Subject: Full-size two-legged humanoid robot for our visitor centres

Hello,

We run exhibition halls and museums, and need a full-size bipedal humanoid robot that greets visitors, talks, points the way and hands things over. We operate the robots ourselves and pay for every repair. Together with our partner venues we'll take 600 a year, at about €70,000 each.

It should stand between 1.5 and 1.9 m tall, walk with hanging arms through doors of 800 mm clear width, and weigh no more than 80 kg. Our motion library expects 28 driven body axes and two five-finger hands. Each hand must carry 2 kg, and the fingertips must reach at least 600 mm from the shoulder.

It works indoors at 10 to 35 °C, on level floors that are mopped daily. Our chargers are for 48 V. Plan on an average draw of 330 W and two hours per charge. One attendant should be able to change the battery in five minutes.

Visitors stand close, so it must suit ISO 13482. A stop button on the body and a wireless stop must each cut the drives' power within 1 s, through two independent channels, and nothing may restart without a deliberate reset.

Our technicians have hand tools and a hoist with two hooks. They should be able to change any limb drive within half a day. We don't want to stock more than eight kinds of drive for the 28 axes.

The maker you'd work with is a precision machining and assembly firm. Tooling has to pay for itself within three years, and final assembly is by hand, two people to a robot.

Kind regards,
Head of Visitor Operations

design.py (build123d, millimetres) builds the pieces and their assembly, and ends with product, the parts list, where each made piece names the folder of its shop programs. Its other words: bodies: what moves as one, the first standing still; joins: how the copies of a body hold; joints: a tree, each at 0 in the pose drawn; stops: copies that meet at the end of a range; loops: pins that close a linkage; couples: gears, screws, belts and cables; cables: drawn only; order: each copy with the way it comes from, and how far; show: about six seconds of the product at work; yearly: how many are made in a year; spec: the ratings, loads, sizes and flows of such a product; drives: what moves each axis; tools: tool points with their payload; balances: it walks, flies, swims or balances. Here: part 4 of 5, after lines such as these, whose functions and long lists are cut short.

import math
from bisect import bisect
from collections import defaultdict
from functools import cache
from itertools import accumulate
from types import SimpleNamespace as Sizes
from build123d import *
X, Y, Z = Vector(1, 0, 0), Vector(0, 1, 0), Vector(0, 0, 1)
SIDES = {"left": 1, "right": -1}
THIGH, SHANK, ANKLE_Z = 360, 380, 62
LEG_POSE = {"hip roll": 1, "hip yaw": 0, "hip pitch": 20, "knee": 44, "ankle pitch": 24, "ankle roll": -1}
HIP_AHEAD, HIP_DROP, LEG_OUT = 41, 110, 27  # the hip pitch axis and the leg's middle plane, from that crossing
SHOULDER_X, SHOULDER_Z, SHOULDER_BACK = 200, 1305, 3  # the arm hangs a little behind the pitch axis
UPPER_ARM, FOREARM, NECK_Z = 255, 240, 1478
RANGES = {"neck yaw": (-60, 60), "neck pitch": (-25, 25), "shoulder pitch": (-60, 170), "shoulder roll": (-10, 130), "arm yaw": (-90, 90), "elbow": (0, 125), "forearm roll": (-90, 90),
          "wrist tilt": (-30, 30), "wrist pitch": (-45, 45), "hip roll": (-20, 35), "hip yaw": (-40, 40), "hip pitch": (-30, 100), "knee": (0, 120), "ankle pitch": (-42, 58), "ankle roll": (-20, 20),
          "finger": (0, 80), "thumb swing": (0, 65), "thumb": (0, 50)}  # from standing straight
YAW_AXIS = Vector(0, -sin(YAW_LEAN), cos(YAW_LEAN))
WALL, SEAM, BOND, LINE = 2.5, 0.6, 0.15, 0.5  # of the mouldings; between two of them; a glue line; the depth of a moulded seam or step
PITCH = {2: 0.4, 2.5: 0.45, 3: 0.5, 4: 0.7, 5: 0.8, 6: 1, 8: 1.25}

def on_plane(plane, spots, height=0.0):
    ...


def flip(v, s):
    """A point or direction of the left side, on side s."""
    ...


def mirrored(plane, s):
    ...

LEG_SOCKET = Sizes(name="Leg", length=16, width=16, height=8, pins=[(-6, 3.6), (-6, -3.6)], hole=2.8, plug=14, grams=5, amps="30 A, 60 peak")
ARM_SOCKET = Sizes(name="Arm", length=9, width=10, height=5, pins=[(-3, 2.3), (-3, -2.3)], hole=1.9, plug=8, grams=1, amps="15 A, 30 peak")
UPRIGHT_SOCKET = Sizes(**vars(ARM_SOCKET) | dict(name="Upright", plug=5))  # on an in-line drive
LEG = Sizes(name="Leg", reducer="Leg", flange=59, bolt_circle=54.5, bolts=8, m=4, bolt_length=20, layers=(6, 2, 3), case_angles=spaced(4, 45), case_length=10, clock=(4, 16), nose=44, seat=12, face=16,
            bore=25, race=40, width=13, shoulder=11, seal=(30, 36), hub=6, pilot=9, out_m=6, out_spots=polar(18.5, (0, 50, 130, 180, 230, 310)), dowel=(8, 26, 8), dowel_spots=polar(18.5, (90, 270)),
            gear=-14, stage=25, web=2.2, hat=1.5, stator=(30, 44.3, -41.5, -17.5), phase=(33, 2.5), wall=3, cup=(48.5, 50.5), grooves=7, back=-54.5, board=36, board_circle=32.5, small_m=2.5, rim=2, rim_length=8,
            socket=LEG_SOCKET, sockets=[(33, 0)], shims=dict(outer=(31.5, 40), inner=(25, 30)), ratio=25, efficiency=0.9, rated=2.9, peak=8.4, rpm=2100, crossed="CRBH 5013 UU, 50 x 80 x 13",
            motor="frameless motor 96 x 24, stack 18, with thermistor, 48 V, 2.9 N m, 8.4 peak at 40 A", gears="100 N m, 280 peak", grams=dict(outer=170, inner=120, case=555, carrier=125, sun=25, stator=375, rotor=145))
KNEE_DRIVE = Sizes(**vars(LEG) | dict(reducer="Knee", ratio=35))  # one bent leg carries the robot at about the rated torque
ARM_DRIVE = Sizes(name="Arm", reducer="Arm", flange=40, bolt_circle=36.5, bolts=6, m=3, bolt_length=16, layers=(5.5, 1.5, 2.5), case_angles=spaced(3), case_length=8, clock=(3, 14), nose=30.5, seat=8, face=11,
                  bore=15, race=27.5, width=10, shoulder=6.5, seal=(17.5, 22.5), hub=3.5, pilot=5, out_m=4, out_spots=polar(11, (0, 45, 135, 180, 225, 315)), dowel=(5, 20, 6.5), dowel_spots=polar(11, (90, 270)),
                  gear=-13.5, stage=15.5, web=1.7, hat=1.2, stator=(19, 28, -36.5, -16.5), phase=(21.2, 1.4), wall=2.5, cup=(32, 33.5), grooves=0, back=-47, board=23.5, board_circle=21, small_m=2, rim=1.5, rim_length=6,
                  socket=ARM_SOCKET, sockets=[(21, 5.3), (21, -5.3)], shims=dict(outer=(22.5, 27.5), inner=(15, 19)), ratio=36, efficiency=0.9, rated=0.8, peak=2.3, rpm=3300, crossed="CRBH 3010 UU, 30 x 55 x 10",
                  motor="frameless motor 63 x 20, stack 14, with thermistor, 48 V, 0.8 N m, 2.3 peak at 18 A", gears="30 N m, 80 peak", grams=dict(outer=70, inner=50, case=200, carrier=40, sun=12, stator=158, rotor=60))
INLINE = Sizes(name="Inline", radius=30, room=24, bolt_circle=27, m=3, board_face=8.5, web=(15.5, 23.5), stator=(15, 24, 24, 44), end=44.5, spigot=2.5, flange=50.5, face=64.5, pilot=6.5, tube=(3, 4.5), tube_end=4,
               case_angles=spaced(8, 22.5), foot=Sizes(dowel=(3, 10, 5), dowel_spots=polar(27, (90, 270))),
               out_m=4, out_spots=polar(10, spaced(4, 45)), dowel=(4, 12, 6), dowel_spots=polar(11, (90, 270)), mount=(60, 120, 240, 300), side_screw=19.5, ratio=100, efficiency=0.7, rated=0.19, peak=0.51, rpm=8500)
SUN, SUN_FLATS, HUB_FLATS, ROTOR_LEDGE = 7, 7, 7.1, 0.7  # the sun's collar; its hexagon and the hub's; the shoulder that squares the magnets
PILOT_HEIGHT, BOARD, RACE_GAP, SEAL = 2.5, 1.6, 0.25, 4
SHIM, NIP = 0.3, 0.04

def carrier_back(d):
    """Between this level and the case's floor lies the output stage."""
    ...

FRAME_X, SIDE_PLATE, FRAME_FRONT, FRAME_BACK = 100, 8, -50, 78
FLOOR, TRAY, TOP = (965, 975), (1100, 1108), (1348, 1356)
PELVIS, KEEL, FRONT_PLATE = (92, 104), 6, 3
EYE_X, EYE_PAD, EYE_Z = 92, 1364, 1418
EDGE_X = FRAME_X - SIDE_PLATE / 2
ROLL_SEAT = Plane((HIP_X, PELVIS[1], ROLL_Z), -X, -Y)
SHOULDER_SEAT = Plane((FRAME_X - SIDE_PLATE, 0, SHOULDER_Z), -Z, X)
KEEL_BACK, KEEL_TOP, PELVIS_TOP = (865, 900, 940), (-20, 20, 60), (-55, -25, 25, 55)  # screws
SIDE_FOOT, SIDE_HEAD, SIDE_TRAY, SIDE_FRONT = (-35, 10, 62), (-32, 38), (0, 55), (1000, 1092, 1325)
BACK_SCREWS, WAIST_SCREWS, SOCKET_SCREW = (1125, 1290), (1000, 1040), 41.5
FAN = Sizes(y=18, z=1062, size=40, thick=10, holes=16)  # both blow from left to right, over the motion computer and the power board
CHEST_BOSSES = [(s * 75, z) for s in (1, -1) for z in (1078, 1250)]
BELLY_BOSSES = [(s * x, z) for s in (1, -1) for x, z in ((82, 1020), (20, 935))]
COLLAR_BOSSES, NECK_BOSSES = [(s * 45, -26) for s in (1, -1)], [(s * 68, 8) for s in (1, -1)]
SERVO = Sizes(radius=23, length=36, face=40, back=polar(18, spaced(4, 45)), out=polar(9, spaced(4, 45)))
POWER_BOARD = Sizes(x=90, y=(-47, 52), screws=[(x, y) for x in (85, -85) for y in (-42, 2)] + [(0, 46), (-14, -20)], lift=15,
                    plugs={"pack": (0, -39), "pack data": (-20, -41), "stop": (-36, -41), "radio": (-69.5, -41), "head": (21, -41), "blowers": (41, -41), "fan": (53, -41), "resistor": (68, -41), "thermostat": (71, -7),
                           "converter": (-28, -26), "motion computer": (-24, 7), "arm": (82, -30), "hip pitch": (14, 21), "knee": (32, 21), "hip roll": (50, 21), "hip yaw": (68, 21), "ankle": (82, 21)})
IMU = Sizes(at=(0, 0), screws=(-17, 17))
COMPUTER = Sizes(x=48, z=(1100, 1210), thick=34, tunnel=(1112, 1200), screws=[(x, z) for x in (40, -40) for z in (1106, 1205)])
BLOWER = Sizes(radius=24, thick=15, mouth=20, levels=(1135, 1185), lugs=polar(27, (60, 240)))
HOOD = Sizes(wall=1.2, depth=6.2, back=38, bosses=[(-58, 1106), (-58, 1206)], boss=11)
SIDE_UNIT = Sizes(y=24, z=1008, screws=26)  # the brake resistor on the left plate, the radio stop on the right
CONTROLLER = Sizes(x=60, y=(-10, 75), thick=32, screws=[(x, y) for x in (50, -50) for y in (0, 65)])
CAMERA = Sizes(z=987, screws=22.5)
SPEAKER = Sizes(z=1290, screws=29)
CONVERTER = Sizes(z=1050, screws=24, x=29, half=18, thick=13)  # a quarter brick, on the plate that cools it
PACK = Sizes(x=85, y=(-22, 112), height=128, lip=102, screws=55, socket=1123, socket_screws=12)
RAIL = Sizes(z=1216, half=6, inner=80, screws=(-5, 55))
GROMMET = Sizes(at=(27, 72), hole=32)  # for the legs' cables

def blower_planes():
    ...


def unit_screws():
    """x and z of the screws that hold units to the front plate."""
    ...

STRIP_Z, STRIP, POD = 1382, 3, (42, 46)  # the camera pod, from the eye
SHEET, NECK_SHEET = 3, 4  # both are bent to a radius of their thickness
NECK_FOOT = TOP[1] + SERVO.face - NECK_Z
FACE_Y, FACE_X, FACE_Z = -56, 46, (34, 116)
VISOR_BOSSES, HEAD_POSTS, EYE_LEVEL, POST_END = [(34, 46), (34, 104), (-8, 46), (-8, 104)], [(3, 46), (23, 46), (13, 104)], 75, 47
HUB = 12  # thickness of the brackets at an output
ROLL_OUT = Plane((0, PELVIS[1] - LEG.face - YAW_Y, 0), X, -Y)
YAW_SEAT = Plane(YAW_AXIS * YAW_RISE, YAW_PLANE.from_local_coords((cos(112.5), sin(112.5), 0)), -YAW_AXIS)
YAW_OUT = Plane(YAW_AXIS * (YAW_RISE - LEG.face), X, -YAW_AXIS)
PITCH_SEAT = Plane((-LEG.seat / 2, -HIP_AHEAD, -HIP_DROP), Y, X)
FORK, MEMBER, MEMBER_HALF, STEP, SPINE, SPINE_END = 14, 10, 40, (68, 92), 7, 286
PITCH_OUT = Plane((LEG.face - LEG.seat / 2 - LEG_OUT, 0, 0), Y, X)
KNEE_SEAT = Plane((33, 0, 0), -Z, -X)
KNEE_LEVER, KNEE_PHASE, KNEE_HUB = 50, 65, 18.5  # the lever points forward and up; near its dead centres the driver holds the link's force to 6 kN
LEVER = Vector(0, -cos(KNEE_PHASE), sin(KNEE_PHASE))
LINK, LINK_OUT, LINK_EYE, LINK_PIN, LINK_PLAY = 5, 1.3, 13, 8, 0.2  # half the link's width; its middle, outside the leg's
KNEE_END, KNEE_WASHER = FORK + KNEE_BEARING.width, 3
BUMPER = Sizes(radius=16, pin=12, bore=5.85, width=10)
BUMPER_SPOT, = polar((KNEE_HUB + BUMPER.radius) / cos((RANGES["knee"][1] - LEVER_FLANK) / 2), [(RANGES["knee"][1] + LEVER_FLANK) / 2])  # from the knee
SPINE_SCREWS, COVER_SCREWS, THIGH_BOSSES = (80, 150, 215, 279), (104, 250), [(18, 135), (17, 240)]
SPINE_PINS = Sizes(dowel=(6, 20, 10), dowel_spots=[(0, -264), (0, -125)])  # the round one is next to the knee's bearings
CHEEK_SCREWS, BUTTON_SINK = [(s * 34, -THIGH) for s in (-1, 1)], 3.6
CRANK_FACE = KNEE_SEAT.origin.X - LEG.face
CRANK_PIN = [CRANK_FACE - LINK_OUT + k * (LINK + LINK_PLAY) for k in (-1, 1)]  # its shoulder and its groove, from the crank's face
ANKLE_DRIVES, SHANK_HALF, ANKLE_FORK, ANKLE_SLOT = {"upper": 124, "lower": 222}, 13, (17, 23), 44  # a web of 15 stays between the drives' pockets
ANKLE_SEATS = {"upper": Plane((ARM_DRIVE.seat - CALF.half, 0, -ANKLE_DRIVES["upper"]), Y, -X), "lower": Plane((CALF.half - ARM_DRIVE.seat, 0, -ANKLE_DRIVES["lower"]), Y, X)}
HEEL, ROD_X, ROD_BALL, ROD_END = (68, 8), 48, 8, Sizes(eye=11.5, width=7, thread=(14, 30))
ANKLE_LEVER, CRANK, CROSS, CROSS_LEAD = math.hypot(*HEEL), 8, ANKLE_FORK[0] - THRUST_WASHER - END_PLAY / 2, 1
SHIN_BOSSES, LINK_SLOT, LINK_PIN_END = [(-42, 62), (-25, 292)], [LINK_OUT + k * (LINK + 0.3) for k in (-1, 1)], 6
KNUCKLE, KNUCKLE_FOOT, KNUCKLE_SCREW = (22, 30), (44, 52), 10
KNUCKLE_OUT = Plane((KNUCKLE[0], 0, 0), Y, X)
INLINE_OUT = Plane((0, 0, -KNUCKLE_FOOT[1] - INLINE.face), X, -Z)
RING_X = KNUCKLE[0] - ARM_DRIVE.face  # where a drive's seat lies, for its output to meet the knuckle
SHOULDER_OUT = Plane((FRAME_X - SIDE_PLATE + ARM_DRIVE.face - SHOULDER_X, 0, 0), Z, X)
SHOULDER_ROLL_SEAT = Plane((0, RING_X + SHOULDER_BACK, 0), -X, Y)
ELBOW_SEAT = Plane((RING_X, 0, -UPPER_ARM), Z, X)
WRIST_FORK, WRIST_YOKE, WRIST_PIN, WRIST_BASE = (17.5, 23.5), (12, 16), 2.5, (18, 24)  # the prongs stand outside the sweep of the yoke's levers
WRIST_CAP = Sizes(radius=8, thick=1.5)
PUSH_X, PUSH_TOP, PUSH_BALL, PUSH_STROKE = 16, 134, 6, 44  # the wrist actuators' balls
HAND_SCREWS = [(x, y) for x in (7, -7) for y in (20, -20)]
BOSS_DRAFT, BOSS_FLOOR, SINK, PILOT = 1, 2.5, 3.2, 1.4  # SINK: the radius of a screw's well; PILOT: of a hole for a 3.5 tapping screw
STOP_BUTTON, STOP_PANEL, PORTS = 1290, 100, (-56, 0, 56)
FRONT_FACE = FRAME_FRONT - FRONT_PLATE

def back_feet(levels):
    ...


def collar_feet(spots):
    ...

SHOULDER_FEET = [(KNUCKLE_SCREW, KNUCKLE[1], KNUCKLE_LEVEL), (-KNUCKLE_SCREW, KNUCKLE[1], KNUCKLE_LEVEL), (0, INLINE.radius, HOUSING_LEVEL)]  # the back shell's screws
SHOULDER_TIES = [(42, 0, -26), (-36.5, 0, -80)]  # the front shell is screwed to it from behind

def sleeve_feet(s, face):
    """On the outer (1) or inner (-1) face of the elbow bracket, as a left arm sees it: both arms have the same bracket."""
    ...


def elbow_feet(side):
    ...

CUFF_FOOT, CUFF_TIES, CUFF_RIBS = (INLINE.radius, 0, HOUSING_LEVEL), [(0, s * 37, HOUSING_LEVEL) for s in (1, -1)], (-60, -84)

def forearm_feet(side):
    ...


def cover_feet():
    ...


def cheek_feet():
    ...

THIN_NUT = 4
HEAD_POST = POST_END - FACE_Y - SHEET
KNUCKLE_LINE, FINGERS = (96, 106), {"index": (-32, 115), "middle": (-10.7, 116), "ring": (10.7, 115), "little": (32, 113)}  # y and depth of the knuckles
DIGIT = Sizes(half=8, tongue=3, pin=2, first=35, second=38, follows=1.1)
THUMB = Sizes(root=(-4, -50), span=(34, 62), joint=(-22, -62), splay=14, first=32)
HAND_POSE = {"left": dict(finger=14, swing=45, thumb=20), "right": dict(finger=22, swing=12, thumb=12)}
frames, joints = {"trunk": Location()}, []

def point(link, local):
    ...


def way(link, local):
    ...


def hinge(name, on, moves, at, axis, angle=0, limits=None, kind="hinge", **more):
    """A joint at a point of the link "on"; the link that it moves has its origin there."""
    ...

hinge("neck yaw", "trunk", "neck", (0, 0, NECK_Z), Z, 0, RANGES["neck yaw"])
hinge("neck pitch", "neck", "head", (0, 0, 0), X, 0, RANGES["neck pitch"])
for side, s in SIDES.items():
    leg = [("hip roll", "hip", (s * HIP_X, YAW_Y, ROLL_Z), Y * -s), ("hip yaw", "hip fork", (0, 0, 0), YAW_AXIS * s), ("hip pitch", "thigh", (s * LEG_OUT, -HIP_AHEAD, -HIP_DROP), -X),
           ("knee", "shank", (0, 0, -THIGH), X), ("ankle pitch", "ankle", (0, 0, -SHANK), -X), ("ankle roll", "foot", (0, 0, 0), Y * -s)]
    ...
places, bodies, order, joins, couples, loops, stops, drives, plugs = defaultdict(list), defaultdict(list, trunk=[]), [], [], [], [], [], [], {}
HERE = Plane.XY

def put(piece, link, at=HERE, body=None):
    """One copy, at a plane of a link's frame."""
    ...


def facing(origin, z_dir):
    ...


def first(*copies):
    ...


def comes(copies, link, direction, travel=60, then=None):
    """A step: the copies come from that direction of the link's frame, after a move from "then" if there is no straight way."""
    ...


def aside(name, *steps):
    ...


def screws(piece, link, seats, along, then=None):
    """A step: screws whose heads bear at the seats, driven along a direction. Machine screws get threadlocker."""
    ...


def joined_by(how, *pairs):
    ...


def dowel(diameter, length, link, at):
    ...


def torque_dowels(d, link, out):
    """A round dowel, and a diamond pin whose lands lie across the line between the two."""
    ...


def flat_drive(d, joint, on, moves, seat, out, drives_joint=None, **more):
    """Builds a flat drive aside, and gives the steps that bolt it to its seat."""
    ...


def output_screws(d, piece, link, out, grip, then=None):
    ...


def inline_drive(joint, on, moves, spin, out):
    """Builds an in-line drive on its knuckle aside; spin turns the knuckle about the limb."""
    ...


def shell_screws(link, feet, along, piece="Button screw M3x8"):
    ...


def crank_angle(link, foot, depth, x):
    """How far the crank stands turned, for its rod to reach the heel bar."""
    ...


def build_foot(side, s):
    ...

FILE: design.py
def build_shank(side, s):
    link, foot = f"{side} shank", f"{side} foot"
    shank_, (cross, foot_set) = put(f"{side.title()} shank", link), build_foot(side, s)
    eyes = [(put("Ankle bush", link, facing(v * ANKLE_FORK[0] - Z * SHANK, v)), put("Ankle stub", f"{side} ankle", facing((0, 0, 0), v)), v) for v in (X, -X)]
    joined_by("press", *(pair for bush, stub, _ in eyes for pair in ((bush, shank_), (stub, cross))))
    steps = [first(shank_), *(comes(bush, link, v, 15) for bush, _, v in eyes), comes(foot_set, link, -Z, 50), *(comes(stub, link, v, 40) for _, stub, v in eyes)]
    for (level, depth), axis, other in zip(ANKLE_DRIVES.items(), ("pitch", "roll"), ("roll", "pitch")):
        name, rod, seat = f"{side} {level} crank", f"{side} {level} rod", mirrored(ANKLE_SEATS[level], s)
        across, x = seat.z_dir, seat.z_dir.X * ROD_X
        hinge(name, link, name, (0, 0, -depth), -X, crank_angle(link, foot, depth, x))
        out = Plane(X * (seat.origin.X + across.X * ARM_DRIVE.face), (0, *HEEL), across)
        steps += flat_drive(ARM_DRIVE, name, link, name, seat, out, f"{side} ankle {axis}", gain=2 if axis == "pitch" else 2 * ROD_X / ANKLE_LEVER, **{"with": f"{side} ankle {other}"})
        steps += [comes(put("Ankle crank", name, out), name, across, 20), output_screws(ARM_DRIVE, "Cap screw M4x20", name, out, CRANK)]
        top, bottom = point(name, (x, *HEEL)), point(foot, (x, *HEEL))
        centres, down = SHANK - depth, (bottom - top).normalized()
        frames[rod] = Plane(top, way(link, X) - down * way(link, X).dot(down), down).location
        joints.append({"name": rod, "type": "ball", "on": name, "moves": rod, "at": top, "axis": way(link, X), "range": {"tilt": [-25, 25], "lean": [-25, 25], "turn": [-120, 120]}})
        loops.append({"type": "ball", "between": [rod, foot], "at": bottom})
        ends = [HERE, Plane((0, 0, centres), X, -Z)]
        nuts, eyes = [put("Thin nut", rod, e.offset(ROD_END.thread[1])) for e in ends], [put("Rod end", rod, e) for e in ends]
        balls = [put("Rod end ball", on, facing((x, *HEEL), X)) for on in (name, foot)]
        rod_set = aside(rod, first(put("Long ankle rod" if level == "upper" else "Short ankle rod", rod)),
                        *[comes(c, rod, -e.z_dir, 25) for e, nut, eye, ball in zip(ends, nuts, eyes, balls) for c in (nut, [eye, ball])])
        steps += [comes(rod_set, link, across, 30), *[screws("Button screw M8x30", on, [Vector(x, *HEEL) + across * ROD_BALL], -across) for on in (name, foot)]]
    return aside(link, *steps)


def build_leg(side, s):
    fork, thigh, link, crank, rod = (f"{side} {n}" for n in ("hip fork", "thigh", "shank", "knee crank", "knee link"))
    turned, out = Rot(0, 0, 90 - 90 * s), X * s
    hinge(crank, thigh, crank, (0, 0, 0), X, LEG_POSE["knee"])
    hinge(rod, crank, rod, LEVER * KNEE_LEVER + out * LINK_OUT, X, -LEG_POSE["knee"])
    members = []
    for piece, k in (("Inner thigh member", -s), ("Outer thigh member", s)):
        member, seat = put(piece, thigh, turned), facing((k * FORK, 0, -THIGH), X * k)
        race, cone_ = put("Knee bearing outer", thigh, seat), put("Knee bearing inner", thigh, seat, link)
        stop = facing(seat.origin + Vector(0, *BUMPER_SPOT), X * -k)
        stud, bumper = dowel(BUMPER.pin, MEMBER + BUMPER.width, thigh, stop.offset(-MEMBER)), put("Knee bumper", thigh, stop)
        joined_by("press", (race, member), (stud, member), (bumper, stud))
        members.append([first(member), comes([race, cone_], thigh, X * -k, 30), comes(stud, thigh, X * -k, 30), comes(bumper, thigh, X * -k, 20)])
    stops.extend({"joint": f"{side} knee", "at": limit - LEG_POSE["knee"], "between": [bumper, f"{side.title()} shank-1"]} for limit in RANGES["knee"])
    dowels = torque_dowels(SPINE_PINS, thigh, Plane((0, 0, 0), Y * s, out))
    crank_face = Plane(out * CRANK_FACE, LEVER.cross(-out), -out)
    bar, bushes = put("Knee link", rod), [put("Link bush", rod, facing((-LINK, 0, z), X)) for z in (0, -THIGH)]
    arm, clip = put("Knee crank", crank, crank_face), put("Circlip", crank, crank_face.location * Pos(0, KNEE_LEVER, CRANK_PIN[1]))
    link_pin, shank_set = put("Link pin", link, facing(LEVER * KNEE_LEVER, out)), build_shank(side, s)
    joined_by("press", (link_pin, f"{side.title()} shank-1"), *((bush, bar) for bush in bushes), *((pin, members[0][0]["put"][0]) for pin in dowels))
    joined_by("clamp", (clip, arm))
    loops.append({"between": [rod, link], "at": point(link, LEVER * KNEE_LEVER), "axis": way(link, X)})
    outer = aside(f"{side} outer member", *members[1], *flat_drive(KNEE_DRIVE, crank, thigh, crank, mirrored(KNEE_SEAT, s), crank_face, f"{side} knee"), comes(arm, crank, -out, 30),
                  output_screws(LEG, "Button screw M6x25", crank, crank_face, MEMBER - BUTTON_SINK), comes(aside(rod, first(bar), comes(bushes, rod, X, 20)), rod, -out, 25), comes(clip, crank, -out, 10))
    pitch_out, name, inner = mirrored(PITCH_OUT, s), side.title(), aside(f"{side} inner member", *members[0], comes(dowels, thigh, out, 20))
    steps = [first(put("Pitch bracket", fork)), *flat_drive(LEG, f"{side} hip pitch", fork, thigh, mirrored(PITCH_SEAT, s), pitch_out), comes(inner, thigh, out, 30),
             output_screws(LEG, "Button screw M6x25", thigh, pitch_out, MEMBER - BUTTON_SINK), comes(outer, thigh, out, 70), screws("Cap screw M5x30", thigh, [(s * 18, 0, -d) for d in SPINE_SCREWS], -out),
             comes(shank_set, thigh, -Z, 70), comes(put("Knee pin", link, facing((0, 0, 0), out)), link, out, 70), comes(link_pin, link, out, 35),
             comes(put("Knee washer", link, facing(out * -KNEE_END, -out)), link, -out, 10), screws("Button screw M8x16", link, [out * -(KNEE_END + KNEE_WASHER)], out)]
    for k, piece in ((1, "Knee cheek"), (-1, "Other knee cheek")):
        steps += [comes(put(piece, thigh, Pos(0, 0, -THIGH)), thigh, X * k, 50), shell_screws(thigh, [flip(p, k) - Z * THIGH for p in cheek_feet()], X * k)]
    shell, cap = put(f"{name} thigh shell", thigh), put(f"{name} thigh cap", thigh)
    joined_by("glue", (cap, shell))
    return aside(f"{side} leg", *steps, comes(shell, thigh, out * 6 - Y * 3 + Z * 14, 1, out * 160), screws("Tapping screw 3.5x22", thigh, [(s * (FORK + MEMBER - 4), y, -d) for y, d in THIGH_BOSSES], out), comes(cap, thigh, out, 30),
                 comes(put(f"{name} thigh cover", thigh, Pos(-out * SEAM)), thigh, -out, 70), shell_screws(thigh, [flip(p, s) - out * SEAM for p in cover_feet()], -out),
                 comes(put(f"{name} shin shell", link), link, -Y, 100), screws("Tapping screw 3.5x16", link, [(0, y + 8, -d) for y, d in SHIN_BOSSES], -Y))


def build_pelvis():
    order.append(first(put("Pelvis plate", "trunk")))
    for side, s in SIDES.items():
        hip, fork = f"{side} hip", f"{side} hip fork"
        order.extend(flat_drive(LEG, f"{side} hip roll", "trunk", hip, mirrored(ROLL_SEAT, s), ROLL_OUT))
        order.extend([comes(put("Roll bracket", hip), hip, -Y, 30), output_screws(LEG, "Cap screw M6x30", hip, ROLL_OUT, HUB, Z * -60)])
        order.extend(flat_drive(LEG, f"{side} hip yaw", hip, fork, mirrored(YAW_SEAT, s), YAW_OUT))
        order.extend([comes(build_leg(side, s), fork, -YAW_AXIS, 9, Z * -80), output_screws(LEG, "Cap screw M6x30", fork, YAW_OUT, HUB)])
    order.extend([comes(put("Keel", "trunk"), "trunk", Z, 130), screws("Cap screw M6x25", "trunk", [(0, PELVIS[1], z) for z in KEEL_BACK], -Y)])


def build_trunk():
    t = "trunk"
    floor, grommets = put("Floor plate", t), [put("Cable grommet", t, Pos(flip((*GROMMET.at, FLOOR[1]), s))) for s in (1, -1)]
    joined_by("press", *((g, floor) for g in grommets))  # by hand
    sides = [first(floor), comes(grommets, t, Z, 20)]
    for side, s in SIDES.items():
        shoulder, fan, unit = f"{side} shoulder", Plane((s * FRAME_X + FAN.thick * (s > 0), FAN.y, FAN.z), -Y, -X), Plane((s * FRAME_X, SIDE_UNIT.y, SIDE_UNIT.z), Y * s, X * s)
        plate = aside(f"{side} side plate", first(put("Side plate", t, Pos((s - 1) * EDGE_X, 0, 0))), *flat_drive(ARM_DRIVE, f"{side} shoulder pitch", t, shoulder, mirrored(SHOULDER_SEAT, s), mirrored(SHOULDER_OUT, s)),
                      comes(put("Fan", t, fan), t, X * s, 20), screws("Cap screw M3x16", t, [(s * (FRAME_X + FAN.thick), FAN.y + k * FAN.holes, FAN.z + k * FAN.holes) for k in (1, -1)], X * -s),
                      comes(put("Brake resistor" if s > 0 else "Radio stop", t, unit), t, X * s, 20), screws("Cap screw M3x8", t, on_plane(unit, [(k * SIDE_UNIT.screws, 0) for k in (1, -1)], 2), X * -s),
                      comes(put("Pack rail", t, Pos(0, 0, RAIL.z) * Rot(0, 90 - 90 * s, 0)), t, X * -s, 20), screws("Cap screw M4x16", t, [(s * FRAME_X, y, RAIL.z) for y in RAIL.screws], X * -s),
                      comes(put("Shoulder socket", t, Plane((s * FRAME_X, 0, SHOULDER_Z), Y * s, X * s)), t, X * s, 20), shell_screws(t, [(s * FRAME_X, k * SOCKET_SCREW, SHOULDER_Z) for k in (1, -1)], X * s))
        sides += [comes(plate, t, Z, 30), screws("Cap screw M4x20", t, [(s * EDGE_X, y, FLOOR[0]) for y in SIDE_FOOT], Z)]
    board = FLOOR[1] + POWER_BOARD.lift
    order.extend([comes(aside("trunk frame", *sides), t, Z, 40), screws("Cap screw M6x20", t, [(0, y, FLOOR[1]) for y in KEEL_TOP] + [(x, sum(PELVIS) / 2, FLOOR[1]) for x in PELVIS_TOP], -Z),
                  comes(put("Inertial unit", t, Pos(*IMU.at, FLOOR[1])), t, Z, 30), screws("Cap screw M3x8", t, [(x, IMU.at[1], FLOOR[1] + 3) for x in IMU.screws], -Z),
                  comes([put("Board standoff", t, Pos(x, y, FLOOR[1])) for x, y in POWER_BOARD.screws], t, Z, 20), comes(put("Power board", t, Pos(0, 0, board)), t, Z, 20, Y * 200),
                  comes([put("Cap screw M3x6", t, Pos(x, y, board + BOARD)) for x, y in POWER_BOARD.screws], t, Z, 30, Y * 200)])
    tray = aside("tray", first(put("Pack tray", t)), comes(put("Motion computer", t), t, -Z, 20), screws("Cap screw M3x10", t, on_plane(HERE, CONTROLLER.screws, TRAY[1] - 4.5), -Z),
                 comes(put("Pack socket", t), t, -Y, 20), screws("Cap screw M3x10", t, [(s * PACK.socket_screws, PACK.y[0] - 4, sum(TRAY) / 2) for s in (1, -1)], Y))
    order.extend([comes(tray, t, Y, 160), *[screws("Cap screw M4x16", t, [(s * FRAME_X, y, sum(TRAY) / 2) for y in SIDE_TRAY], X * -s) for s in (1, -1)]])
    case, output = put("Neck servo case", t, Pos(0, 0, TOP[1])), put("Neck servo output", "neck", Pos(0, 0, TOP[1] - NECK_Z))
    drives.append({"joint": "neck yaw", "by": [case, output], "rated": 3, "peak": 7, "speed": 300})
    top = aside("top plate", first(put("Top plate", t)), comes([case, output], t, Z, 20), screws("Cap screw M3x14", t, on_plane(HERE, SERVO.back, TOP[0]), Z))
    order.extend([comes(top, t, Z, 30), screws("Cap screw M4x16", t, [(s * EDGE_X, y, TOP[1]) for s in (1, -1) for y in SIDE_HEAD], -Z)])
    units = [put("Main computer", t), put("Depth camera", t, Pos(0, FRONT_FACE, CAMERA.z)), put("Speaker", t, Pos(0, FRONT_FACE, SPEAKER.z)), put("Converter", t, Pos(0, FRONT_FACE, CONVERTER.z))]
    front = aside("front plate", first(put("Front plate", t)), comes(units, t, -Y, 20), comes([put("Blower", t, at) for at in blower_planes()], t, X, 60),
                  comes(put("Air hood", t), t, -X, 60), screws("Tapping screw 3.5x13", t, [(x, FRAME_FRONT, z) for x, z in HOOD.bosses], -Y),
                  screws("Cap screw M3x8", t, [(x, FRAME_FRONT, z) for x, z in unit_screws()], -Y))
    order.extend([comes(front, t, -Y, 100), screws("Cap screw M4x10", t, [(s * EDGE_X, FRONT_FACE, z) for s in (1, -1) for z in SIDE_FRONT], Y)])
    chest, belly, arc, window, grilles = put("Chest shell", t), put("Belly shell", t), put("Light arc", t), put("Belly panel", t), [put(f"{side.title()} grille", t) for side in SIDES]
    joined_by("glue", (arc, chest), (window, belly), *((g, chest) for g in grilles))
    chest_set = aside("chest", first(chest), comes(arc, t, Y, 120), *[comes(g, t, X * -s, 20, Y * 100) for g, s in zip(grilles, (1, -1))])
    order.extend([comes(chest_set, t, -Y, 160), comes(aside("belly", first(belly), comes(window, t, Y, 110)), t, -Y, 130), screws("Tapping screw 3.5x13", t, [(x, FRAME_FRONT, z) for x, z in CHEST_BOSSES + BELLY_BOSSES], -Y)])
    button, nut = put("Stop button", t, facing((0, STOP_PANEL + BOSS_FLOOR, STOP_BUTTON), Y)), put("Stop button nut", t, facing((0, STOP_PANEL, STOP_BUTTON), Y))
    back = aside("back", first(put("Back shell", t)), comes(button, t, Y, 50), comes(nut, t, -Y, 120))
    order.extend([comes(back, t, Y, 130), comes(put("Waist shell", t), t, Y, 130), shell_screws(t, back_feet(BACK_SCREWS + WAIST_SCREWS), Y),
                  comes(put("Battery pack", t), t, Y, 150), screws("Cap screw M4x14", t, [(s * PACK.screws, PACK.y[1] - 4, sum(TRAY) / 2) for s in (1, -1)], -Y),
                  comes(put("Collar", t), t, Z, 70), shell_screws(t, collar_feet(COLLAR_BOSSES), Z)])


def build_eyes():
    t = "trunk"
    for (side, s), twist in zip(SIDES.items(), (0, 55)):
        at, pod = Vector(s * EYE_X, 0, STRIP_Z), flip((*POD, 0), s)
        strip = aside(f"{side} pod", first(put("Shoulder strip", t, Plane(at, pod, Z))), comes(put("Shoulder camera", t, Plane(at + pod, X * s, -Z)), t, -Z, 20), screws("Button screw M3x8", t, [at + pod + Z * STRIP], -Z))
        eye = aside(f"{side} eye", first(put("Lifting eye", t, Pos(s * EYE_X, 0, EYE_Z) * Rot(0, 0, twist))), comes(put("Thin nut", t, Pos(at + Z * STRIP)), t, -Z, 50), comes(strip, t, -Z, 60),
                    comes(put("Thin nut", t, Pos(at - Z * THIN_NUT)), t, -Z, 40))
        order.extend([comes(put("Eye sleeve", t, Pos(s * EYE_X, 0, 0)), t, Z, 30), comes(eye, t, Z, 50)])


def build_head():
    neck, head, half = "neck", "head", SERVO.face / 2
    seat = Plane((half, 0, 0), Y, -X)
    case, output = put("Neck servo case", neck, seat), put("Neck servo output", head, seat)
    drives.append({"joint": "neck pitch", "by": [case, output], "rated": 3, "peak": 7, "speed": 300})
    frame = aside("head frame", first(put("Head bracket", head)), comes(put("Depth camera", head, Pos(CAMERA.screws - 8, FACE_Y, EYE_LEVEL)), head, -Y, 20),
                  screws("Cap screw M3x8", head, [(x, FACE_Y + SHEET, EYE_LEVEL) for x in (-8, 2 * CAMERA.screws - 8)], -Y),
                  comes([put("Head post", head, facing((x, FACE_Y + SHEET, z), Y)) for x, z in HEAD_POSTS], head, Y, 80), screws("Cap screw M3x8", head, [(x, FACE_Y, z) for x, z in HEAD_POSTS], Y))
    order.extend([comes(put("Neck bracket", neck), neck, Z, 20), screws("Cap screw M3x10", neck, on_plane(HERE, SERVO.out, NECK_FOOT + NECK_SHEET), -Z),
                  comes([case, output], neck, -X, 40), screws("Cap screw M3x10", neck, on_plane(Plane.YZ, SERVO.back, half + NECK_SHEET), -X),
                  comes(put("Neck sleeve", "trunk"), "trunk", Z, 170), shell_screws("trunk", collar_feet(NECK_BOSSES), Z),
                  comes(frame, head, -X, 8, Z * 60), screws("Cap screw M3x8", head, on_plane(Plane.YZ, SERVO.out, -half - SHEET), X),
                  comes(put("Visor", head, Pos(0, 0, -NECK_Z)), head, -Y, 110), screws("Tapping screw 3.5x13", head, [(x, FACE_Y + SHEET, z) for x, z in VISOR_BOSSES], -Y),
                  comes(put("Rear head shell", head, Pos(0, 0, -NECK_Z)), head, Y, 110), shell_screws(head, [(x, POST_END, z) for x, z in HEAD_POSTS], Y)])


def build_hand(side, s):
    hand, pose, turned = f"{side} hand", HAND_POSE[side], Rot(0, 0, 90 - 90 * s)
    palm, bar = put(f"{side.title()} palm", hand), put(f"{side.title()} knuckle bar", hand)
    parts = [palm, bar]

    def digit(name, on, at, axis, angle, limits, root, first_piece, length, spin, torque):
        hinge(name, on, name, at, axis, angle, limits)
        hinge(f"{name} tip", name, f"{name} tip", (spin * Pos(0, 0, -length)).position, axis, angle * DIGIT.follows)
        bone, tip = put(first_piece, name, spin), put("Second phalanx", f"{name} tip", spin)
        couples.append({"follows": f"{name} tip", "drive": name, "ratio": DIGIT.follows, "between": [tip, bone], "unit": True})  # a link inside the bone curls the tip
        drives.append({"joint": name, "by": [root, bone], "rated": torque, "peak": round(1.5 * torque, 1), "speed": 100})  # by a lead screw inside the hand
        parts.extend([bone, tip])

    for finger, (y, depth) in FINGERS.items():
        digit(f"{side} {finger}", hand, (0, y, -depth), Y * s, pose["finger"], RANGES["finger"], bar, "First phalanx", DIGIT.first, turned, 0.8)
        parts.append(put("Finger band", f"{side} {finger}", turned))
    swing = f"{side} thumb swing"
    hinge(swing, hand, swing, flip((*THUMB.root, 0), s), Z * -s, pose["swing"], RANGES["thumb swing"])
    parts.append(base := put("Thumb base", swing))
    drives.append({"joint": swing, "by": [palm, base], "rated": 0.8, "peak": 1.2, "speed": 100})
    digit(f"{side} thumb", swing, (0, *THUMB.joint), X, pose["thumb"], RANGES["thumb"], base, "Thumb phalanx", THUMB.first, Rot(-THUMB.splay * 2, 0, 0) * Rot(0, 0, -90), 1.0)
    return palm, parts

def build_arm(side, s):
    shoulder, upper, lower, elbow, fore, wrist, hand = (f"{side} {n}" for n in ("shoulder", "upper arm", "lower arm", "elbow link", "forearm", "wrist", "hand"))
    spin, turned, name, out = Rot(0, 0, 90), Rot(0, 0, 90 - 90 * s), side.title(), X * s
    pitch_out, roll_out, sunk = mirrored(SHOULDER_OUT, s), Plane(spin * KNUCKLE_OUT.location), KNUCKLE[1] - KNUCKLE[0] - 4.2
    order.extend([comes(put("Shoulder bracket", shoulder, Rot(0, 90 - 90 * s, 0)), shoulder, out, 60), output_screws(ARM_DRIVE, "Cap screw M4x20", shoulder, pitch_out, 8)])
    order.extend(flat_drive(ARM_DRIVE, f"{side} shoulder roll", shoulder, upper, mirrored(SHOULDER_ROLL_SEAT, s), roll_out))
    order.extend([comes(inline_drive(f"{side} arm yaw", upper, lower, spin, INLINE_OUT), upper, Y, 70), output_screws(ARM_DRIVE, "Cap screw M4x18", upper, roll_out, sunk)])
    order.extend([comes(put(f"{name} shoulder back", upper), upper, Y, 70), shell_screws(upper, [flip(p, s) for p in SHOULDER_FEET], Y),
                  comes(put(f"{name} shoulder front", upper), upper, -Y, 70), shell_screws(upper, [flip(p, s) for p in SHOULDER_TIES], Y, "Tapping screw 3.5x13")])
    order.extend([comes(put("Elbow bracket", lower), lower, -Z, 20), output_screws(INLINE, "Cap screw M4x16", lower, INLINE_OUT, 8)])
    order.extend(flat_drive(ARM_DRIVE, f"{side} elbow", lower, elbow, ELBOW_SEAT, KNUCKLE_OUT))
    order.extend([comes(inline_drive(f"{side} forearm roll", elbow, fore, Location(), INLINE_OUT), elbow, X, 70), output_screws(ARM_DRIVE, "Cap screw M4x18", elbow, KNUCKLE_OUT, sunk)])
    for k, piece in ((1, "Elbow cover"), (-1, "Elbow lid")):
        order.extend([comes(put(piece, elbow), elbow, X * k, 60), shell_screws(elbow, elbow_feet(k), X * k)])
    order.extend([comes(put("Cuff half", elbow), elbow, X, 60), shell_screws(elbow, [CUFF_FOOT], X), comes(put("Other cuff half", elbow), elbow, -X, 60), shell_screws(elbow, CUFF_TIES, X, "Tapping screw 3.5x13")])
    order.extend([comes(put(f"{name} inner arm shell", lower), lower, -out, 80), comes(put(f"{name} outer arm shell", lower), lower, out, 80),
                  shell_screws(lower, [flip(p, s) for p in sleeve_feet(s, 1)], out, "Tapping screw 3.5x19")])
    spine, yoke, cross = put("Forearm spine", fore, turned), put("Wrist yoke", hand, turned), put("Wrist cross", wrist)
    stubs, pin = [dowel(5, 12, hand, facing((0, k * WRIST_YOKE[1], 0), Y * -k)) for k in (1, -1)], dowel(5, 50, fore, facing((-WRIST_FORK[1] - WRIST_CAP.thick, 0, -FOREARM), X))
    caps = [(put("Wrist cap", fore, facing(v * WRIST_FORK[1] - Z * FOREARM, v)), v) for v in (X, -X)]
    joined_by("press", (pin, spine), *((p, yoke) for p in stubs))
    joined_by("glue", *((cap, spine) for cap, _ in caps))
    palm, parts = build_hand(side, s)
    hand_set = aside(hand, first(yoke), comes(parts, hand, -Z, 20), screws("Cap screw M3x12", hand, on_plane(HERE, HAND_SCREWS, -WRIST_BASE[0]), -Z), comes(cross, hand, Z, 30), *[comes(p, hand, Y * k, 25) for p, k in zip(stubs, (1, -1))])
    heads = on_plane(INLINE_OUT, INLINE.out_spots, 8)
    order.extend([comes(spine, fore, -Z, 20), *(screws("Cap screw M4x16", fore, [p for p in heads if k * p.Y > 0], Z, Y * 30 * k) for k in (1, -1))])
    order.extend([comes(hand_set, fore, -Z, 40), comes(pin, fore, -out, 55), *(comes(cap, fore, v, 10) for cap, v in caps)])
    for k, axis, other, lever in ((1, "pitch", "tilt", PUSH_X), (-1, "tilt", "pitch", WRIST_YOKE[1] + PUSH_BALL)):
        case, rod, y = f"{side} wrist actuator {k % 3}", f"{side} wrist push rod {k % 3}", k * (WRIST_YOKE[1] + PUSH_BALL)
        seats = (fore, Vector(s * PUSH_X, y, -PUSH_TOP)), (hand, Vector(s * PUSH_X, y, 0))
        top, bottom = (point(*p) for p in seats)
        down = (bottom - top).normalized()
        frames[case] = Plane(top, way(fore, Y).cross(down), down).location
        joints.append({"name": case, "type": "ball", "on": fore, "moves": case, "at": top, "axis": way(fore, Y), "range": [-20, 20]})
        off_middle = (bottom - top).length - (FOREARM - PUSH_TOP)
        hinge(rod, case, rod, (0, 0, (bottom - top).length), Z, 0, [round(e * PUSH_STROKE / 2 - off_middle, 1) for e in (-1, 1)], "slide")
        loops.append({"type": "ball", "between": [rod, hand], "at": bottom})
        unit = [put("Wrist actuator case", case), put("Wrist actuator rod", rod, Plane((0, 0, 0), X, -Z)), *[put("Wrist ball", on, facing(p, Y)) for on, p in seats]]
        drives.append({"joint": f"{side} wrist {axis}", "by": unit[:2], "rated": round(2 * 0.2 * lever, 1), "peak": round(2 * 0.3 * lever, 1), "speed": 120, "with": f"{side} wrist {other}"})
        order.extend([comes(unit, fore, Y * k, 40), *[screws(f"Cap screw M4x{length}", on, [p + Y * (k * PUSH_BALL)], Y * -k) for (on, p), length in zip(seats, (18, 16))]])
    shell, lid, covers = put("Forearm shell", fore, turned), put("Forearm lid", fore, turned), [put("Actuator cover", fore, Rot(0, 0, a)) for a in (0, 180)]
    joined_by("glue", *((c, lid) for c in covers))  # foam tape, which peels off for service
    order.extend([comes(shell, fore, -out, 50), comes(lid, fore, out, 50), shell_screws(fore, [flip(p, s) for p in forearm_feet(1)], out, "Tapping screw 3.5x45"), *[comes(c, fore, Y * k, 20) for c, k in zip(covers, (1, -1))]])
    return palm


build_pelvis()
build_trunk()
build_head()
build_eyes()
palms = {side: build_arm(side, s) for side, s in SIDES.items()}


def copies(name, piece):
    return [at * piece for at in places[name]]


# Rails: the pack (48 V, 120 A peak; main switch, protection and fuse inside) slides onto its socket, which feeds the power board by two 10 mm2 leads.
#   Drives, 48 V, 60 A and 120 peak: through a contactor and a transistor switch in series. The stop button and the radio stop each open both, after 0.9 s
#   in which the motion computer makes the robot crouch. A self-holding relay in each channel stays off until the radio stop's reset key is pressed,
#   whatever the computer does, and a watchdog opens both if the computer hangs.
#   Above 56 V the brake resistor, behind a 15 A fuse, takes what the drives give back. If it is live for 0.4 s, or its thermostat opens, the relays
#   drop as for a stop: a shorted chopper leaves 0.85 kJ in it.
#   Main, 12 V 10 A, from the converter: the main computer (5 A), which feeds the speaker (0.4 A) and, by USB, the four cameras (0.8 A).
#   Control, 12 V 5 A, from the board: the motion computer (2.5 A) with the inertial unit, two fans, two blowers, the contactor and the radio stop (0.9 A).
# Each drive has its own driver board, on the pins of the motor, its thermistor and the encoder head. None has a brake.
# Each lead carries 48 V and CAN, in cores for 200 C, behind a blade fuse of its own; the motion computer's CAN ports reach them through the power board.
# The fuses are for shorts: each holds 110 % for good, and no current that the drivers allow is more.
#   Hip roll, hip yaw, hip pitch and knee: a lead each, 2.5 mm2, 40 A fuse; a drive takes 15 A at its rating, and 43 A at peak torque and full speed.
#   Ankle: 1.5 mm2, 30 A fuse; in and out of the upper drive to the lower. Each takes 6 A at its rating, and its driver draws 14 A at most: 28 A for both.
#   Arm: 1.5 mm2, 30 A fuse; in and out of shoulder pitch, shoulder roll, arm yaw, elbow and forearm roll. The drivers report their currents, and the
#   motion computer holds the sum to 30 A. A splice with a 5 A fuse and the bus's resistor feeds the wrist actuators and the hand, which have their own drivers.
#   Beyond the shoulder the sum is held to 20 A, and a 20 A fuse in the lead guards cores of 1 mm2. They are only twisted; their crimped contacts
#   pass the cable tubes, and click into the plug behind.
#   Head: 3 A fuse; the two neck servos, which have their own drivers.
# A lead is tied to its links, but hangs free along the corners that are named a loop. The ties, and the plugs on the power board and the bought units, are left out
cables = []


def harness(d, *runs, s=1, finish="black rubber"):
    """A cable along corners, each rounded to three diameters. A run is a link and its corners, given for the left side."""
    corners = [(link, point(link, flip(p, s))) for link, *spots in runs for p in spots]
    ways = [(b - a).normalized() for (_, a), (_, b) in zip(corners, corners[1:])]
    through = [[*corners[0], ways[0]]]
    for (link, p), a, b in zip(corners[1:], ways, ways[1:]):
        reach = 3.1 * d * math.tan(math.radians(a.get_angle(b) / 2))
        through += [[link, p - a * reach, a], [link, p + b * reach, b]] if reach > 1 else [[link, p, b]]
    cables.append({"d": d, "finish": finish, "through": [*through, [*corners[-1], ways[-1]]]})


def leaves(joint, out, socket_number=-1):
    """Where a lead leaves a drive's plug, and a corner so far beyond."""
    return [plugs[f"left {joint}"][socket_number].offset(u).origin for u in (0, out)]


def enters(joint, out):
    return leaves(joint, out, 0)[::-1]


def from_board(name, level, shift=0):
    x, y = POWER_BOARD.plugs[name]
    return [(x + shift, y, z) for z in (FLOOR[1] + POWER_BOARD.lift + BOARD, level)]


def through_floor(name, x, y, level, arch=1042):
    """From the power board down through the grommet, to a level."""
    return [*from_board(name, arch), (x, y, arch), (x, y, level)]


def hip_loop(side, k):
    """It hangs from the keel to the hip pitch drive's cover, 15 to 40 longer than hip roll and yaw ever need; k is the lead's place in the bundle."""
    return ("trunk", (10, 68 + k, 925), (10, 68 + k, 860), (12, 68 + k, 808 + k / 2)), (f"{side} hip", (-80, 82 + k, -74 + k / 2), (-72, 82 + k, -116 - k))


def pitch_loop(side, k):
    """It is tied on the hip pitch axis, and hangs to the notch in the thigh cover."""
    x = PITCH_SEAT.origin.X + LEG.back - 5
    return (f"{side} hip fork", (x, -20, -114 - k), (x, k - 68, -HIP_DROP - k)), (f"{side} thigh", (x - LEG_OUT, k - 1, -60), (-40, 12 + k, -92))


def knee_loop(side):
    """Behind the knee and between its bumpers: 162 long, between ties that are 155 apart when the leg is straight."""
    return (f"{side} thigh", (0, 22, -255), (0, 14, -296), (0, 72, -316)), (f"{side} shank", (0, 23, -4), (0, 26, -50))


def shoulder_loop(side):
    """Three quarters of a turn in the shoulder's dish; it unwinds as the arm swings forward."""
    return ("trunk", (110, 0, 1243), (112, 0, 1268), (114, 40, 1280), (114, 42, 1325)), (f"{side} shoulder", (-88, 8, 44), (-86, -36, 22), (-80, -36, -8))


def wrist_loop(side):
    """A fold in the forearm, which gives as the hand bends."""
    return (f"{side} forearm", SPLICE, (0, 8, -196), (-8, 27, -196), (-8, 27, -172), (-24, 12, -172), (-25, 12, -228)), (f"{side} hand", (-26, 12, -14), (-24, 12, -34), (-15, 12, -38))


OVER_PACK, SPLICE = TRAY[1] + PACK.height + 14, (0, 8, -152)
OVER_PLUG, TUBE_MOUTH = -39.5, (0, 0, -KNUCKLE_FOOT[1] - 8)  # in a knuckle
SHARED_LEAD, BEHIND_ELBOW, UNIT_FRONT = 4.8, RING_X + ARM_DRIVE.back - 1.7, SIDE_UNIT.y - SIDE_UNIT.screws + 4  # the diameter of a lead of 1.5 mm2; an x and a y
NECK_LOOP = ("trunk", (-8, 34, 1390), (-26, 32, 1408)), ("neck", (16, 36, -56), (8, 36, -8))  # 105 long; the neck's yaw needs 93
CAMERA_LOOP = ("head", (34, 0, 0)), ("neck", (34, 10, -40), (26, 34, -58), (-14, 38, -80)), ("trunk", (-12, 36, 1365))  # 149 long; it needs 134
for side, s in SIDES.items():
    hip, fork, thigh, shin, shoulder, upper, lower, elbow, fore = (f"{side} {n}" for n in ("hip", "hip fork", "thigh", "shank", "shoulder", "upper arm", "lower arm", "elbow link", "forearm"))
    harness(6, ("trunk", *through_floor("hip roll", 26, 79, 924), (26, 153, 924), *enters("hip roll", 27)), s=s)
    harness(6, ("trunk", *through_floor("hip yaw", 34, 76, 926)), (hip, (-22, 50, 70), *enters("hip yaw", 14)), s=s)  # a loop from the grommet on, with 25 to spare
    harness(6, ("trunk", *through_floor("hip pitch", 21, 65, 956)), *hip_loop(side, -6), (fork, *enters("hip pitch", 4)), s=s)
    harness(6, ("trunk", *through_floor("knee", 19, 72, 956, 1049)), *hip_loop(side, 0.5), *pitch_loop(side, 0), (thigh, (-38, 40, -125), (0, 52, -150), (48, 34, -125), (62, 0, -92), *enters("knee crank", 6)), s=s)
    harness(SHARED_LEAD, ("trunk", *through_floor("ankle", 20, 78, 956, 1055)), *hip_loop(side, 6), *pitch_loop(side, 6), (thigh, (-38, 46, -122), (-38, 44, -190), (-10, 48, -220)), *knee_loop(side),
            (shin, (26, 14, -76), (35, 48, -94), *enters("upper crank", 19)), s=s)
    harness(SHARED_LEAD, (shin, *leaves("upper crank", 18), (0, 50, -ANKLE_DRIVES["upper"] - 10), (0, 50, -ANKLE_DRIVES["lower"]), *enters("lower crank", 18)), s=s)
    harness(SHARED_LEAD, ("trunk", *from_board("arm", OVER_PACK), *enters("shoulder pitch", 26)), s=s)
    harness(SHARED_LEAD, ("trunk", *leaves("shoulder pitch", 32)), *shoulder_loop(side), (shoulder, (-76, 6, -4), (-46, 6, -5), *enters("shoulder roll", 15)), s=s)
    harness(3, (shoulder, *leaves("shoulder roll", 9.5), (-38.5, -31, 24.5), (0, -37.5, 24.5), (0, -36.5, 0)), (upper, (4, -37, OVER_PLUG), *enters("arm yaw", 9.4)), s=s)
    harness(3, (upper, *leaves("arm yaw", 9.4), (1.7, 5, OVER_PLUG), TUBE_MOUTH), (lower, (0, 0, INLINE_OUT.origin.Z - 8), (0, 0, -160), (-30, -5, -196), *leaves("elbow", 12)[::-1]))
    harness(3, (lower, *leaves("elbow", 10, 0), (BEHIND_ELBOW, 35, 38 - UPPER_ARM), (BEHIND_ELBOW, 0, -UPPER_ARM)), (elbow, (BEHIND_ELBOW, -5, OVER_PLUG), *enters("forearm roll", 9.4)))
    harness(3, (elbow, *leaves("forearm roll", 9.4), (5, -1.7, OVER_PLUG), TUBE_MOUTH), (fore, (0, 0, -131), (0, 8, -143), SPLICE))
    harness(3, *wrist_loop(side), s=s)
    harness(2, (fore, SPLICE, (3, 9, -160), (PUSH_X - 6, 14, -172)), s=s)
    harness(2, (fore, SPLICE, (-8, 14, -146), (-4, 6, -134), (-4, -8, -136), (3, -9, -160), (PUSH_X - 6, -14, -172)), s=s)
    for k, finish in ((1, "red rubber"), (-1, "black rubber")):
        harness(1.5, ("trunk", *from_board("fan", FAN.z - k, k), (70, -18, FAN.z - k), (105, -18, FAN.z - k), (105, FAN.y - FAN.size / 2, FAN.z - k)), s=s, finish=finish)
    harness(2.5, ("trunk", (EYE_X + POD[0] - 6, POD[1] - 6, STRIP_Z - 5), (110, 10, STRIP_Z - 4), (101, 0, STRIP_Z - 4), (102, 0, 1363), (103, -14, 1361), (80, -26, 1361), (45, -56, 1359), (40, -64, 1330), (40, -64, COMPUTER.z[1])), s=s)
for k, finish in ((1, "red rubber"), (-1, "black rubber")):
    harness(5.5, ("trunk", *from_board("pack", PACK.socket - 11, 5.5 * k)), finish=finish)
    harness(2.5, ("trunk", *from_board("resistor", 1020 - 2.5 * k, 2.5 * k), (74, -18, 1020 - 2.5 * k), (107, -18, 1020 - 2.5 * k), (107, UNIT_FRONT, 1020 - 2.5 * k)), finish=finish)
    harness(1.5, ("trunk", *from_board("thermostat", 1013 - k, k), (90, -13, 1013 - k), (107, -13, 1013 - k), (107, UNIT_FRONT, 1013 - k)), finish=finish)
    harness(1.5, ("trunk", *from_board("blowers", 1070, 2 + k), (60 + k, -60, 1080), (74 + k, -60, 1096), (74 + k, -60, BLOWER.levels[0] - BLOWER.radius)), finish=finish)
    harness(1.5, ("trunk", *from_board("blowers", 1076, k - 2), (52 + k, -72, 1090), (52 + k, -72, 1154), (52 + k, -60, 1162), (52 + k, -60, BLOWER.levels[1] - BLOWER.mouth / 2 - 1)), finish=finish)
harness(4, ("trunk", *from_board("radio", 1020), (-72, -15, 1020), (-107, -15, 1020), (-107, UNIT_FRONT, 1020)))
harness(2.5, ("trunk", *from_board("pack data", 1060), (-13, -39, 1090), (-13, -39, PACK.socket - 11)))
harness(3, ("trunk", *from_board("stop", OVER_PACK), (0, 40, OVER_PACK), (0, 45, STOP_BUTTON), (0, STOP_PANEL + BOSS_FLOOR - 38, STOP_BUTTON)))
harness(3, ("trunk", *from_board("head", OVER_PACK), (8, 34, OVER_PACK + 20), (8, 34, 1372), (3, 23, 1380)))
harness(3, ("trunk", (-3, 23, 1382)), *NECK_LOOP, ("neck", (5, SERVO.radius, 0)))
harness(3, ("head", (CAMERA.screws + 19, -70, EYE_LEVEL), (56, -70, EYE_LEVEL), (56, -30, 50), (34, -4, 22)), *CAMERA_LOOP, ("trunk", (-8, 33, 1300), (-12, -32, 1256), (-12, -68, 1238), (-12, -68, COMPUTER.z[1])))
harness(4, ("trunk", *from_board("converter", CONVERTER.z), (-46, -42, CONVERTER.z), (-46, -60, CONVERTER.z), (-CONVERTER.x, -60, CONVERTER.z)))
harness(4, ("trunk", (20, -60, CONVERTER.z + CONVERTER.half), (20, -60, COMPUTER.z[0])))
harness(7, ("trunk", *from_board("motion computer", TRAY[0] - CONTROLLER.thick)))
harness(4, ("trunk", (-40, CONTROLLER.y[0], 1078), (-40, -76, 1078), (-40, -76, COMPUTER.z[0])))
harness(3, ("trunk", (7, IMU.at[1] + 11, FLOOR[1] + 9), (7, 60, FLOOR[1] + 9), (7, 60, TRAY[0] - CONTROLLER.thick)))
harness(3, ("trunk", (0, -72, CAMERA.z + 15), (0, -72, COMPUTER.z[0])))
harness(3, ("trunk", (10, -64, SPEAKER.z - 20), (10, -64, COMPUTER.z[1])))


# ---------------------------------------------------------------- the list of pieces
BLACK, SILVER, DARK, GLOSS = "black anodised", "#d4d6d9 paint", "#3c3d3f paint", "#0c0c0e plastic"
AL6061, AL7075, AL5052 = "aluminium 6061-T6", "aluminium 7075-T6", "aluminium 5052-H32"
STEEL, S355, STAINLESS, PLASTIC = "alloy steel 42CrMo4", "structural steel S355", "stainless steel 303", "PC-ABS"  # 42CrMo4 is bought quenched and tempered
GEAR_STEEL = "case-hardening steel 16MnCr5"
pieces = {}


def made(material, finish, *names):
    pieces.update({n: {"folder": n.lower().replace(" ", "_"), "material": material, "finish": finish} for n in names})


def bought(name, unit, finish=None, grams=None, material=None, threads=None):
    pieces[name] = {k: v for k, v in dict(bought=unit, finish=finish, grams=grams, material=material, threads=threads).items() if v}


def thread(m, starts, along, depth, male=False):
    return [{"male": male, "d": m, "pitch": PITCH.get(m, 1), "from": Vector(p), "to": Vector(p) + along * depth} for p in starts]


def pair(*names):
    return [f"{side.title()} {n}" for side in SIDES for n in names]


for d in (LEG, ARM_DRIVE):
    made(AL6061, BLACK, *(f"{d.name} {n}" for n in ("front housing", "stator carrier", "rear housing", "rear cover")))
    made(STEEL, "blackened steel", f"{d.name} output flange", f"{d.name} rotor hub")  # the seal's lip runs on the flange
    made(STAINLESS, "stainless steel", f"{d.name} encoder stem")
    made("FR4", "green plastic", f"{d.name} driver board")
    for part, (bore, rim) in d.shims.items():
        bought(f"{d.name} {part} shim", f"precision shim washer {2 * bore:g} x {2 * rim:g} x {SHIM}, from a set in steps of 0.02", "steel", round((rim ** 2 - bore ** 2) / 135, 1), "spring steel")
        bought(f"{d.name} output bearing {part}", f"crossed roller bearing {d.crossed}", "steel", d.grams[part], "bearing steel 100Cr6")
    bought(f"{d.name} stator", d.motor, "copper", d.grams["stator"])
    bought(f"{d.name} rotor", d.motor, "blackened steel", d.grams["rotor"])
    bought(f"{d.name} output seal", f"rotary lip seal {2 * d.seal[0]:g} x {2 * d.seal[1]:g} x {SEAL}, springless, with a steel insert", "black rubber", 6, "rubber NBR")
for kind in (LEG_SOCKET, ARM_SOCKET, UPRIGHT_SOCKET):
    style = f"2+2 for power and CAN, {'upright' if kind is UPRIGHT_SOCKET else 'lying'}, keyed and latched, {kind.amps}"
    bought(f"{kind.name} socket", f"board socket {style}", "black plastic", kind.grams)
    bought(f"{kind.name} plug", f"crimp plug {style}", "black plastic", kind.grams)
for d in (LEG, KNEE_DRIVE, ARM_DRIVE):
    gear = f"two-stage planetary reducer {d.ratio}:1, {d.gears}, {2 * d.race:g} across, hollow sun with a {SUN_FLATS} mm hexagon"
    for part in ("case", "sun"):
        bought(f"{d.reducer} reducer {part}", gear, "steel", d.grams[part], GEAR_STEEL)
    bought(f"{d.reducer} reducer carrier", gear, "steel", d.grams["carrier"], GEAR_STEEL, thread(d.out_m, on_plane(HERE, d.out_spots, d.hub), -Z, d.hub - carrier_back(d)))
made(AL6061, BLACK, "Inline housing", "Cable tube", "Roll bracket", "Pelvis plate", "Keel", "Floor plate", "Side plate", "Top plate", "Pack tray", "Pack rail")
made(AL7075, BLACK, "Pitch bracket", "Inner thigh member", "Outer thigh member", *pair("shank"), "Ankle cradle", "Shoulder bracket", "Knuckle", "Elbow bracket", "Forearm spine", "Wrist yoke")
pieces["Top plate"]["threads"] = thread(8, [(s * EYE_X, 0, EYE_PAD) for s in (1, -1)], -Z, EYE_PAD - TOP[0])
made(STEEL, "zinc steel", "Knee link", "Ankle crank")
made(AL5052, BLACK, "Front plate", "Head bracket")
made(S355, "zinc steel", "Neck bracket", "Foot plate")  # the toe carries 1.2 times the weight at push-off, and the plate bears a stumble too
made(STEEL, "blackened steel", "Inline shaft", "Knee crank", "Knee pin", "Link pin", "Ankle cross", "Ankle axle", "Ankle stub")
made(STAINLESS, "stainless steel", "Long ankle rod", "Short ankle rod", "Heel bar")
made("stainless steel 304", "stainless steel", "Shoulder strip", "Rotor bearing retainer", "Wrist cap")
made("phosphor bronze", "phosphor bronze", "Wrist cross")
made("FR4", "green plastic", "Power board")
made("PA12", "#1b1b1d plastic", "Air hood")
made("rubber NR", "#17181c rubber", "Sole")
made("silicone", "#8fa3b5 rubber", "Thermal pad")  # very soft, insulating gap filler sheet of 3 W/m K, with adhesive on one face
made(PLASTIC, SILVER, "Chest shell", "Back shell", *pair("shoulder front", "shoulder back", "outer arm shell", "inner arm shell", "thigh shell", "shin shell"), "Cuff half", "Other cuff half", "Forearm shell", "Forearm lid")
made(PLASTIC, DARK, "Belly shell", "Waist shell", "Belly panel", "Elbow cover", "Elbow lid", "Actuator cover", *pair("thigh cap", "thigh cover", "grille"), "Knee cheek", "Other knee cheek")
made(PLASTIC, "#1b1b1d plastic", "Collar", "Neck sleeve", "Shoulder socket", "Shoe")
made(PLASTIC, GLOSS, "Rear head shell")
made("PC", GLOSS, "Visor")  # tinted; the camera looks through it
made("PC", "#1d2450 plastic", "Light arc")

WAVE, SMALL_MOTOR = "strain wave reducer 14-100, 14 N m, 36 peak, hollow, with a cross roller output", "frameless motor 48 x 20, stack 14, with thermistor, 48 V, 0.19 N m, 0.51 peak at 10 A"
bought("Strain wave case", WAVE, "steel", 140, STEEL)
bought("Strain wave output", WAVE, "steel", 70, STEEL, thread(INLINE.out_m, on_plane(HERE, INLINE.out_spots, INLINE.face), -Z, 9))
bought("Wave generator", WAVE, "steel", 28, STEEL)
bought("Inline stator", SMALL_MOTOR, "copper", 105)
bought("Inline rotor", SMALL_MOTOR, "blackened steel", 50)
for part, small, large in (("inner", 3, 42), ("outer", 5, 68)):
    bought(f"Rotor bearing {part}", "double row ball bearing 3801-2RS, 12 x 21 x 7", "steel", small, "bearing steel 100Cr6")
    bought(f"Knee bearing {part}", "double row ball bearing 3005-2RS, 25 x 47 x 16", "steel", large, "bearing steel 100Cr6")
bought("Circlip", "retaining clip DIN 471, 16 x 1", "blackened steel", 1, "spring steel")
pieces["Circlip"]["flexible"] = True
bought("Knee washer", "shaft-end washer 32 x 8.4 x 3", "blackened steel", 17, "steel C45")
bought("Knee bumper", "polyurethane bumper ring 32 x 11.7 x 10, 95 Shore A", "black rubber", 8, "TPE")
bought("Encoder head", "dual inductive angle encoder head 32 x 10 x 3, absolute, SPI, 3.3 V 0.2 W", "green plastic", 3)
bought("Rotor encoder ring", "inductive encoder target on a hub, 31 x 12 x 4.5", "dark grey plastic", 3)
bought("Output encoder disc", "inductive encoder target on a hub, 19 x 2.5 x 4", "dark grey plastic", 1)
bought("Output encoder ring", "inductive encoder target on a hub, 19 x 8 x 4", "dark grey plastic", 1)
bought("Board spacer", "spacer sleeve 4 x 2.2 x 7", "brass", 0.5, "brass C360")
bought("Thin nut", "ISO4035 M8")
bought("Board standoff", f"hexagon spacer M3 x {POWER_BOARD.lift}, male and female", "brass", 3, "brass C360", thread(3, [(0, 0, 0)], -Z, 6, True) + thread(3, [(0, 0, POWER_BOARD.lift)], -Z, 6))
bought("Head post", "hexagon spacer M3 x 100", "aluminium", 7, AL6061, thread(3, [(0, 0, 0)], Z, 9) + thread(3, [(0, 0, HEAD_POST)], -Z, 9))
bought("Lifting eye", "eye bolt M8 x 48", "stainless steel", 42, "stainless steel 304", thread(8, [(0, 0, -20)], -Z, EYE_Z - TOP[0] - 22, True))
bought("Eye sleeve", "spacer sleeve 13 x 8.4 x 14", "stainless steel", 9, "stainless steel 304")
bought("Cable grommet", "rubber top-hat grommet, 32 hole, 26 bore", "black rubber", 5, "rubber EPDM")
bought("Pack socket", "floating blind-mate connector, two poles of 120 A and two for CAN", "black plastic", 30)
bought("Shoulder camera", "fisheye camera, USB, 5 V 1 W", "black plastic", 12, None, thread(3, [(0, 0, 0)], Z, 6))
NECK_SERVO = "servo actuator 46 x 40 with driver, 48 V, 3 N m, 7 peak"
bought("Neck servo case", NECK_SERVO, "black plastic", 170, None, thread(3, on_plane(HERE, SERVO.back), Z, 7))
bought("Neck servo output", NECK_SERVO, "steel", 30, None, thread(3, on_plane(HERE, SERVO.out, SERVO.face), -Z, 7))
bought("Battery pack", "lithium-ion pack in a hard case, 48 V 14.4 Ah, 120 A peak, with main switch, protection, fuse, thermistor, CAN and a charging socket", "#3c3d3f plastic", 4400)
bought("Main computer", "embedded computer for speech and sight, 12 V 60 W", "black plastic", 750, None, thread(3, [(x, FRONT_FACE, z) for x, z in COMPUTER.screws], -Y, 8))
bought("Motion computer", "real-time computer with six CAN FD ports and 12 V inputs and outputs, 12 V 30 W", "aluminium", 480, None, thread(3, on_plane(HERE, CONTROLLER.screws, TRAY[0]), -Z, 8))
bought("Converter", "cased DC/DC converter, 36 to 75 V in, 12 V 10 A out", "aluminium", 70, None, thread(3, [(s * CONVERTER.screws, 0, 0) for s in (1, -1)], -Y, 8))
bought("Inertial unit", "inertial measuring unit, 5 V 0.5 W", "red plastic", 25)
bought("Depth camera", "depth camera, USB, 5 V 3 W", "#2a2b2e plastic", 65, None, thread(3, [(s * CAMERA.screws, 0, 0) for s in (1, -1)], -Y, 8))
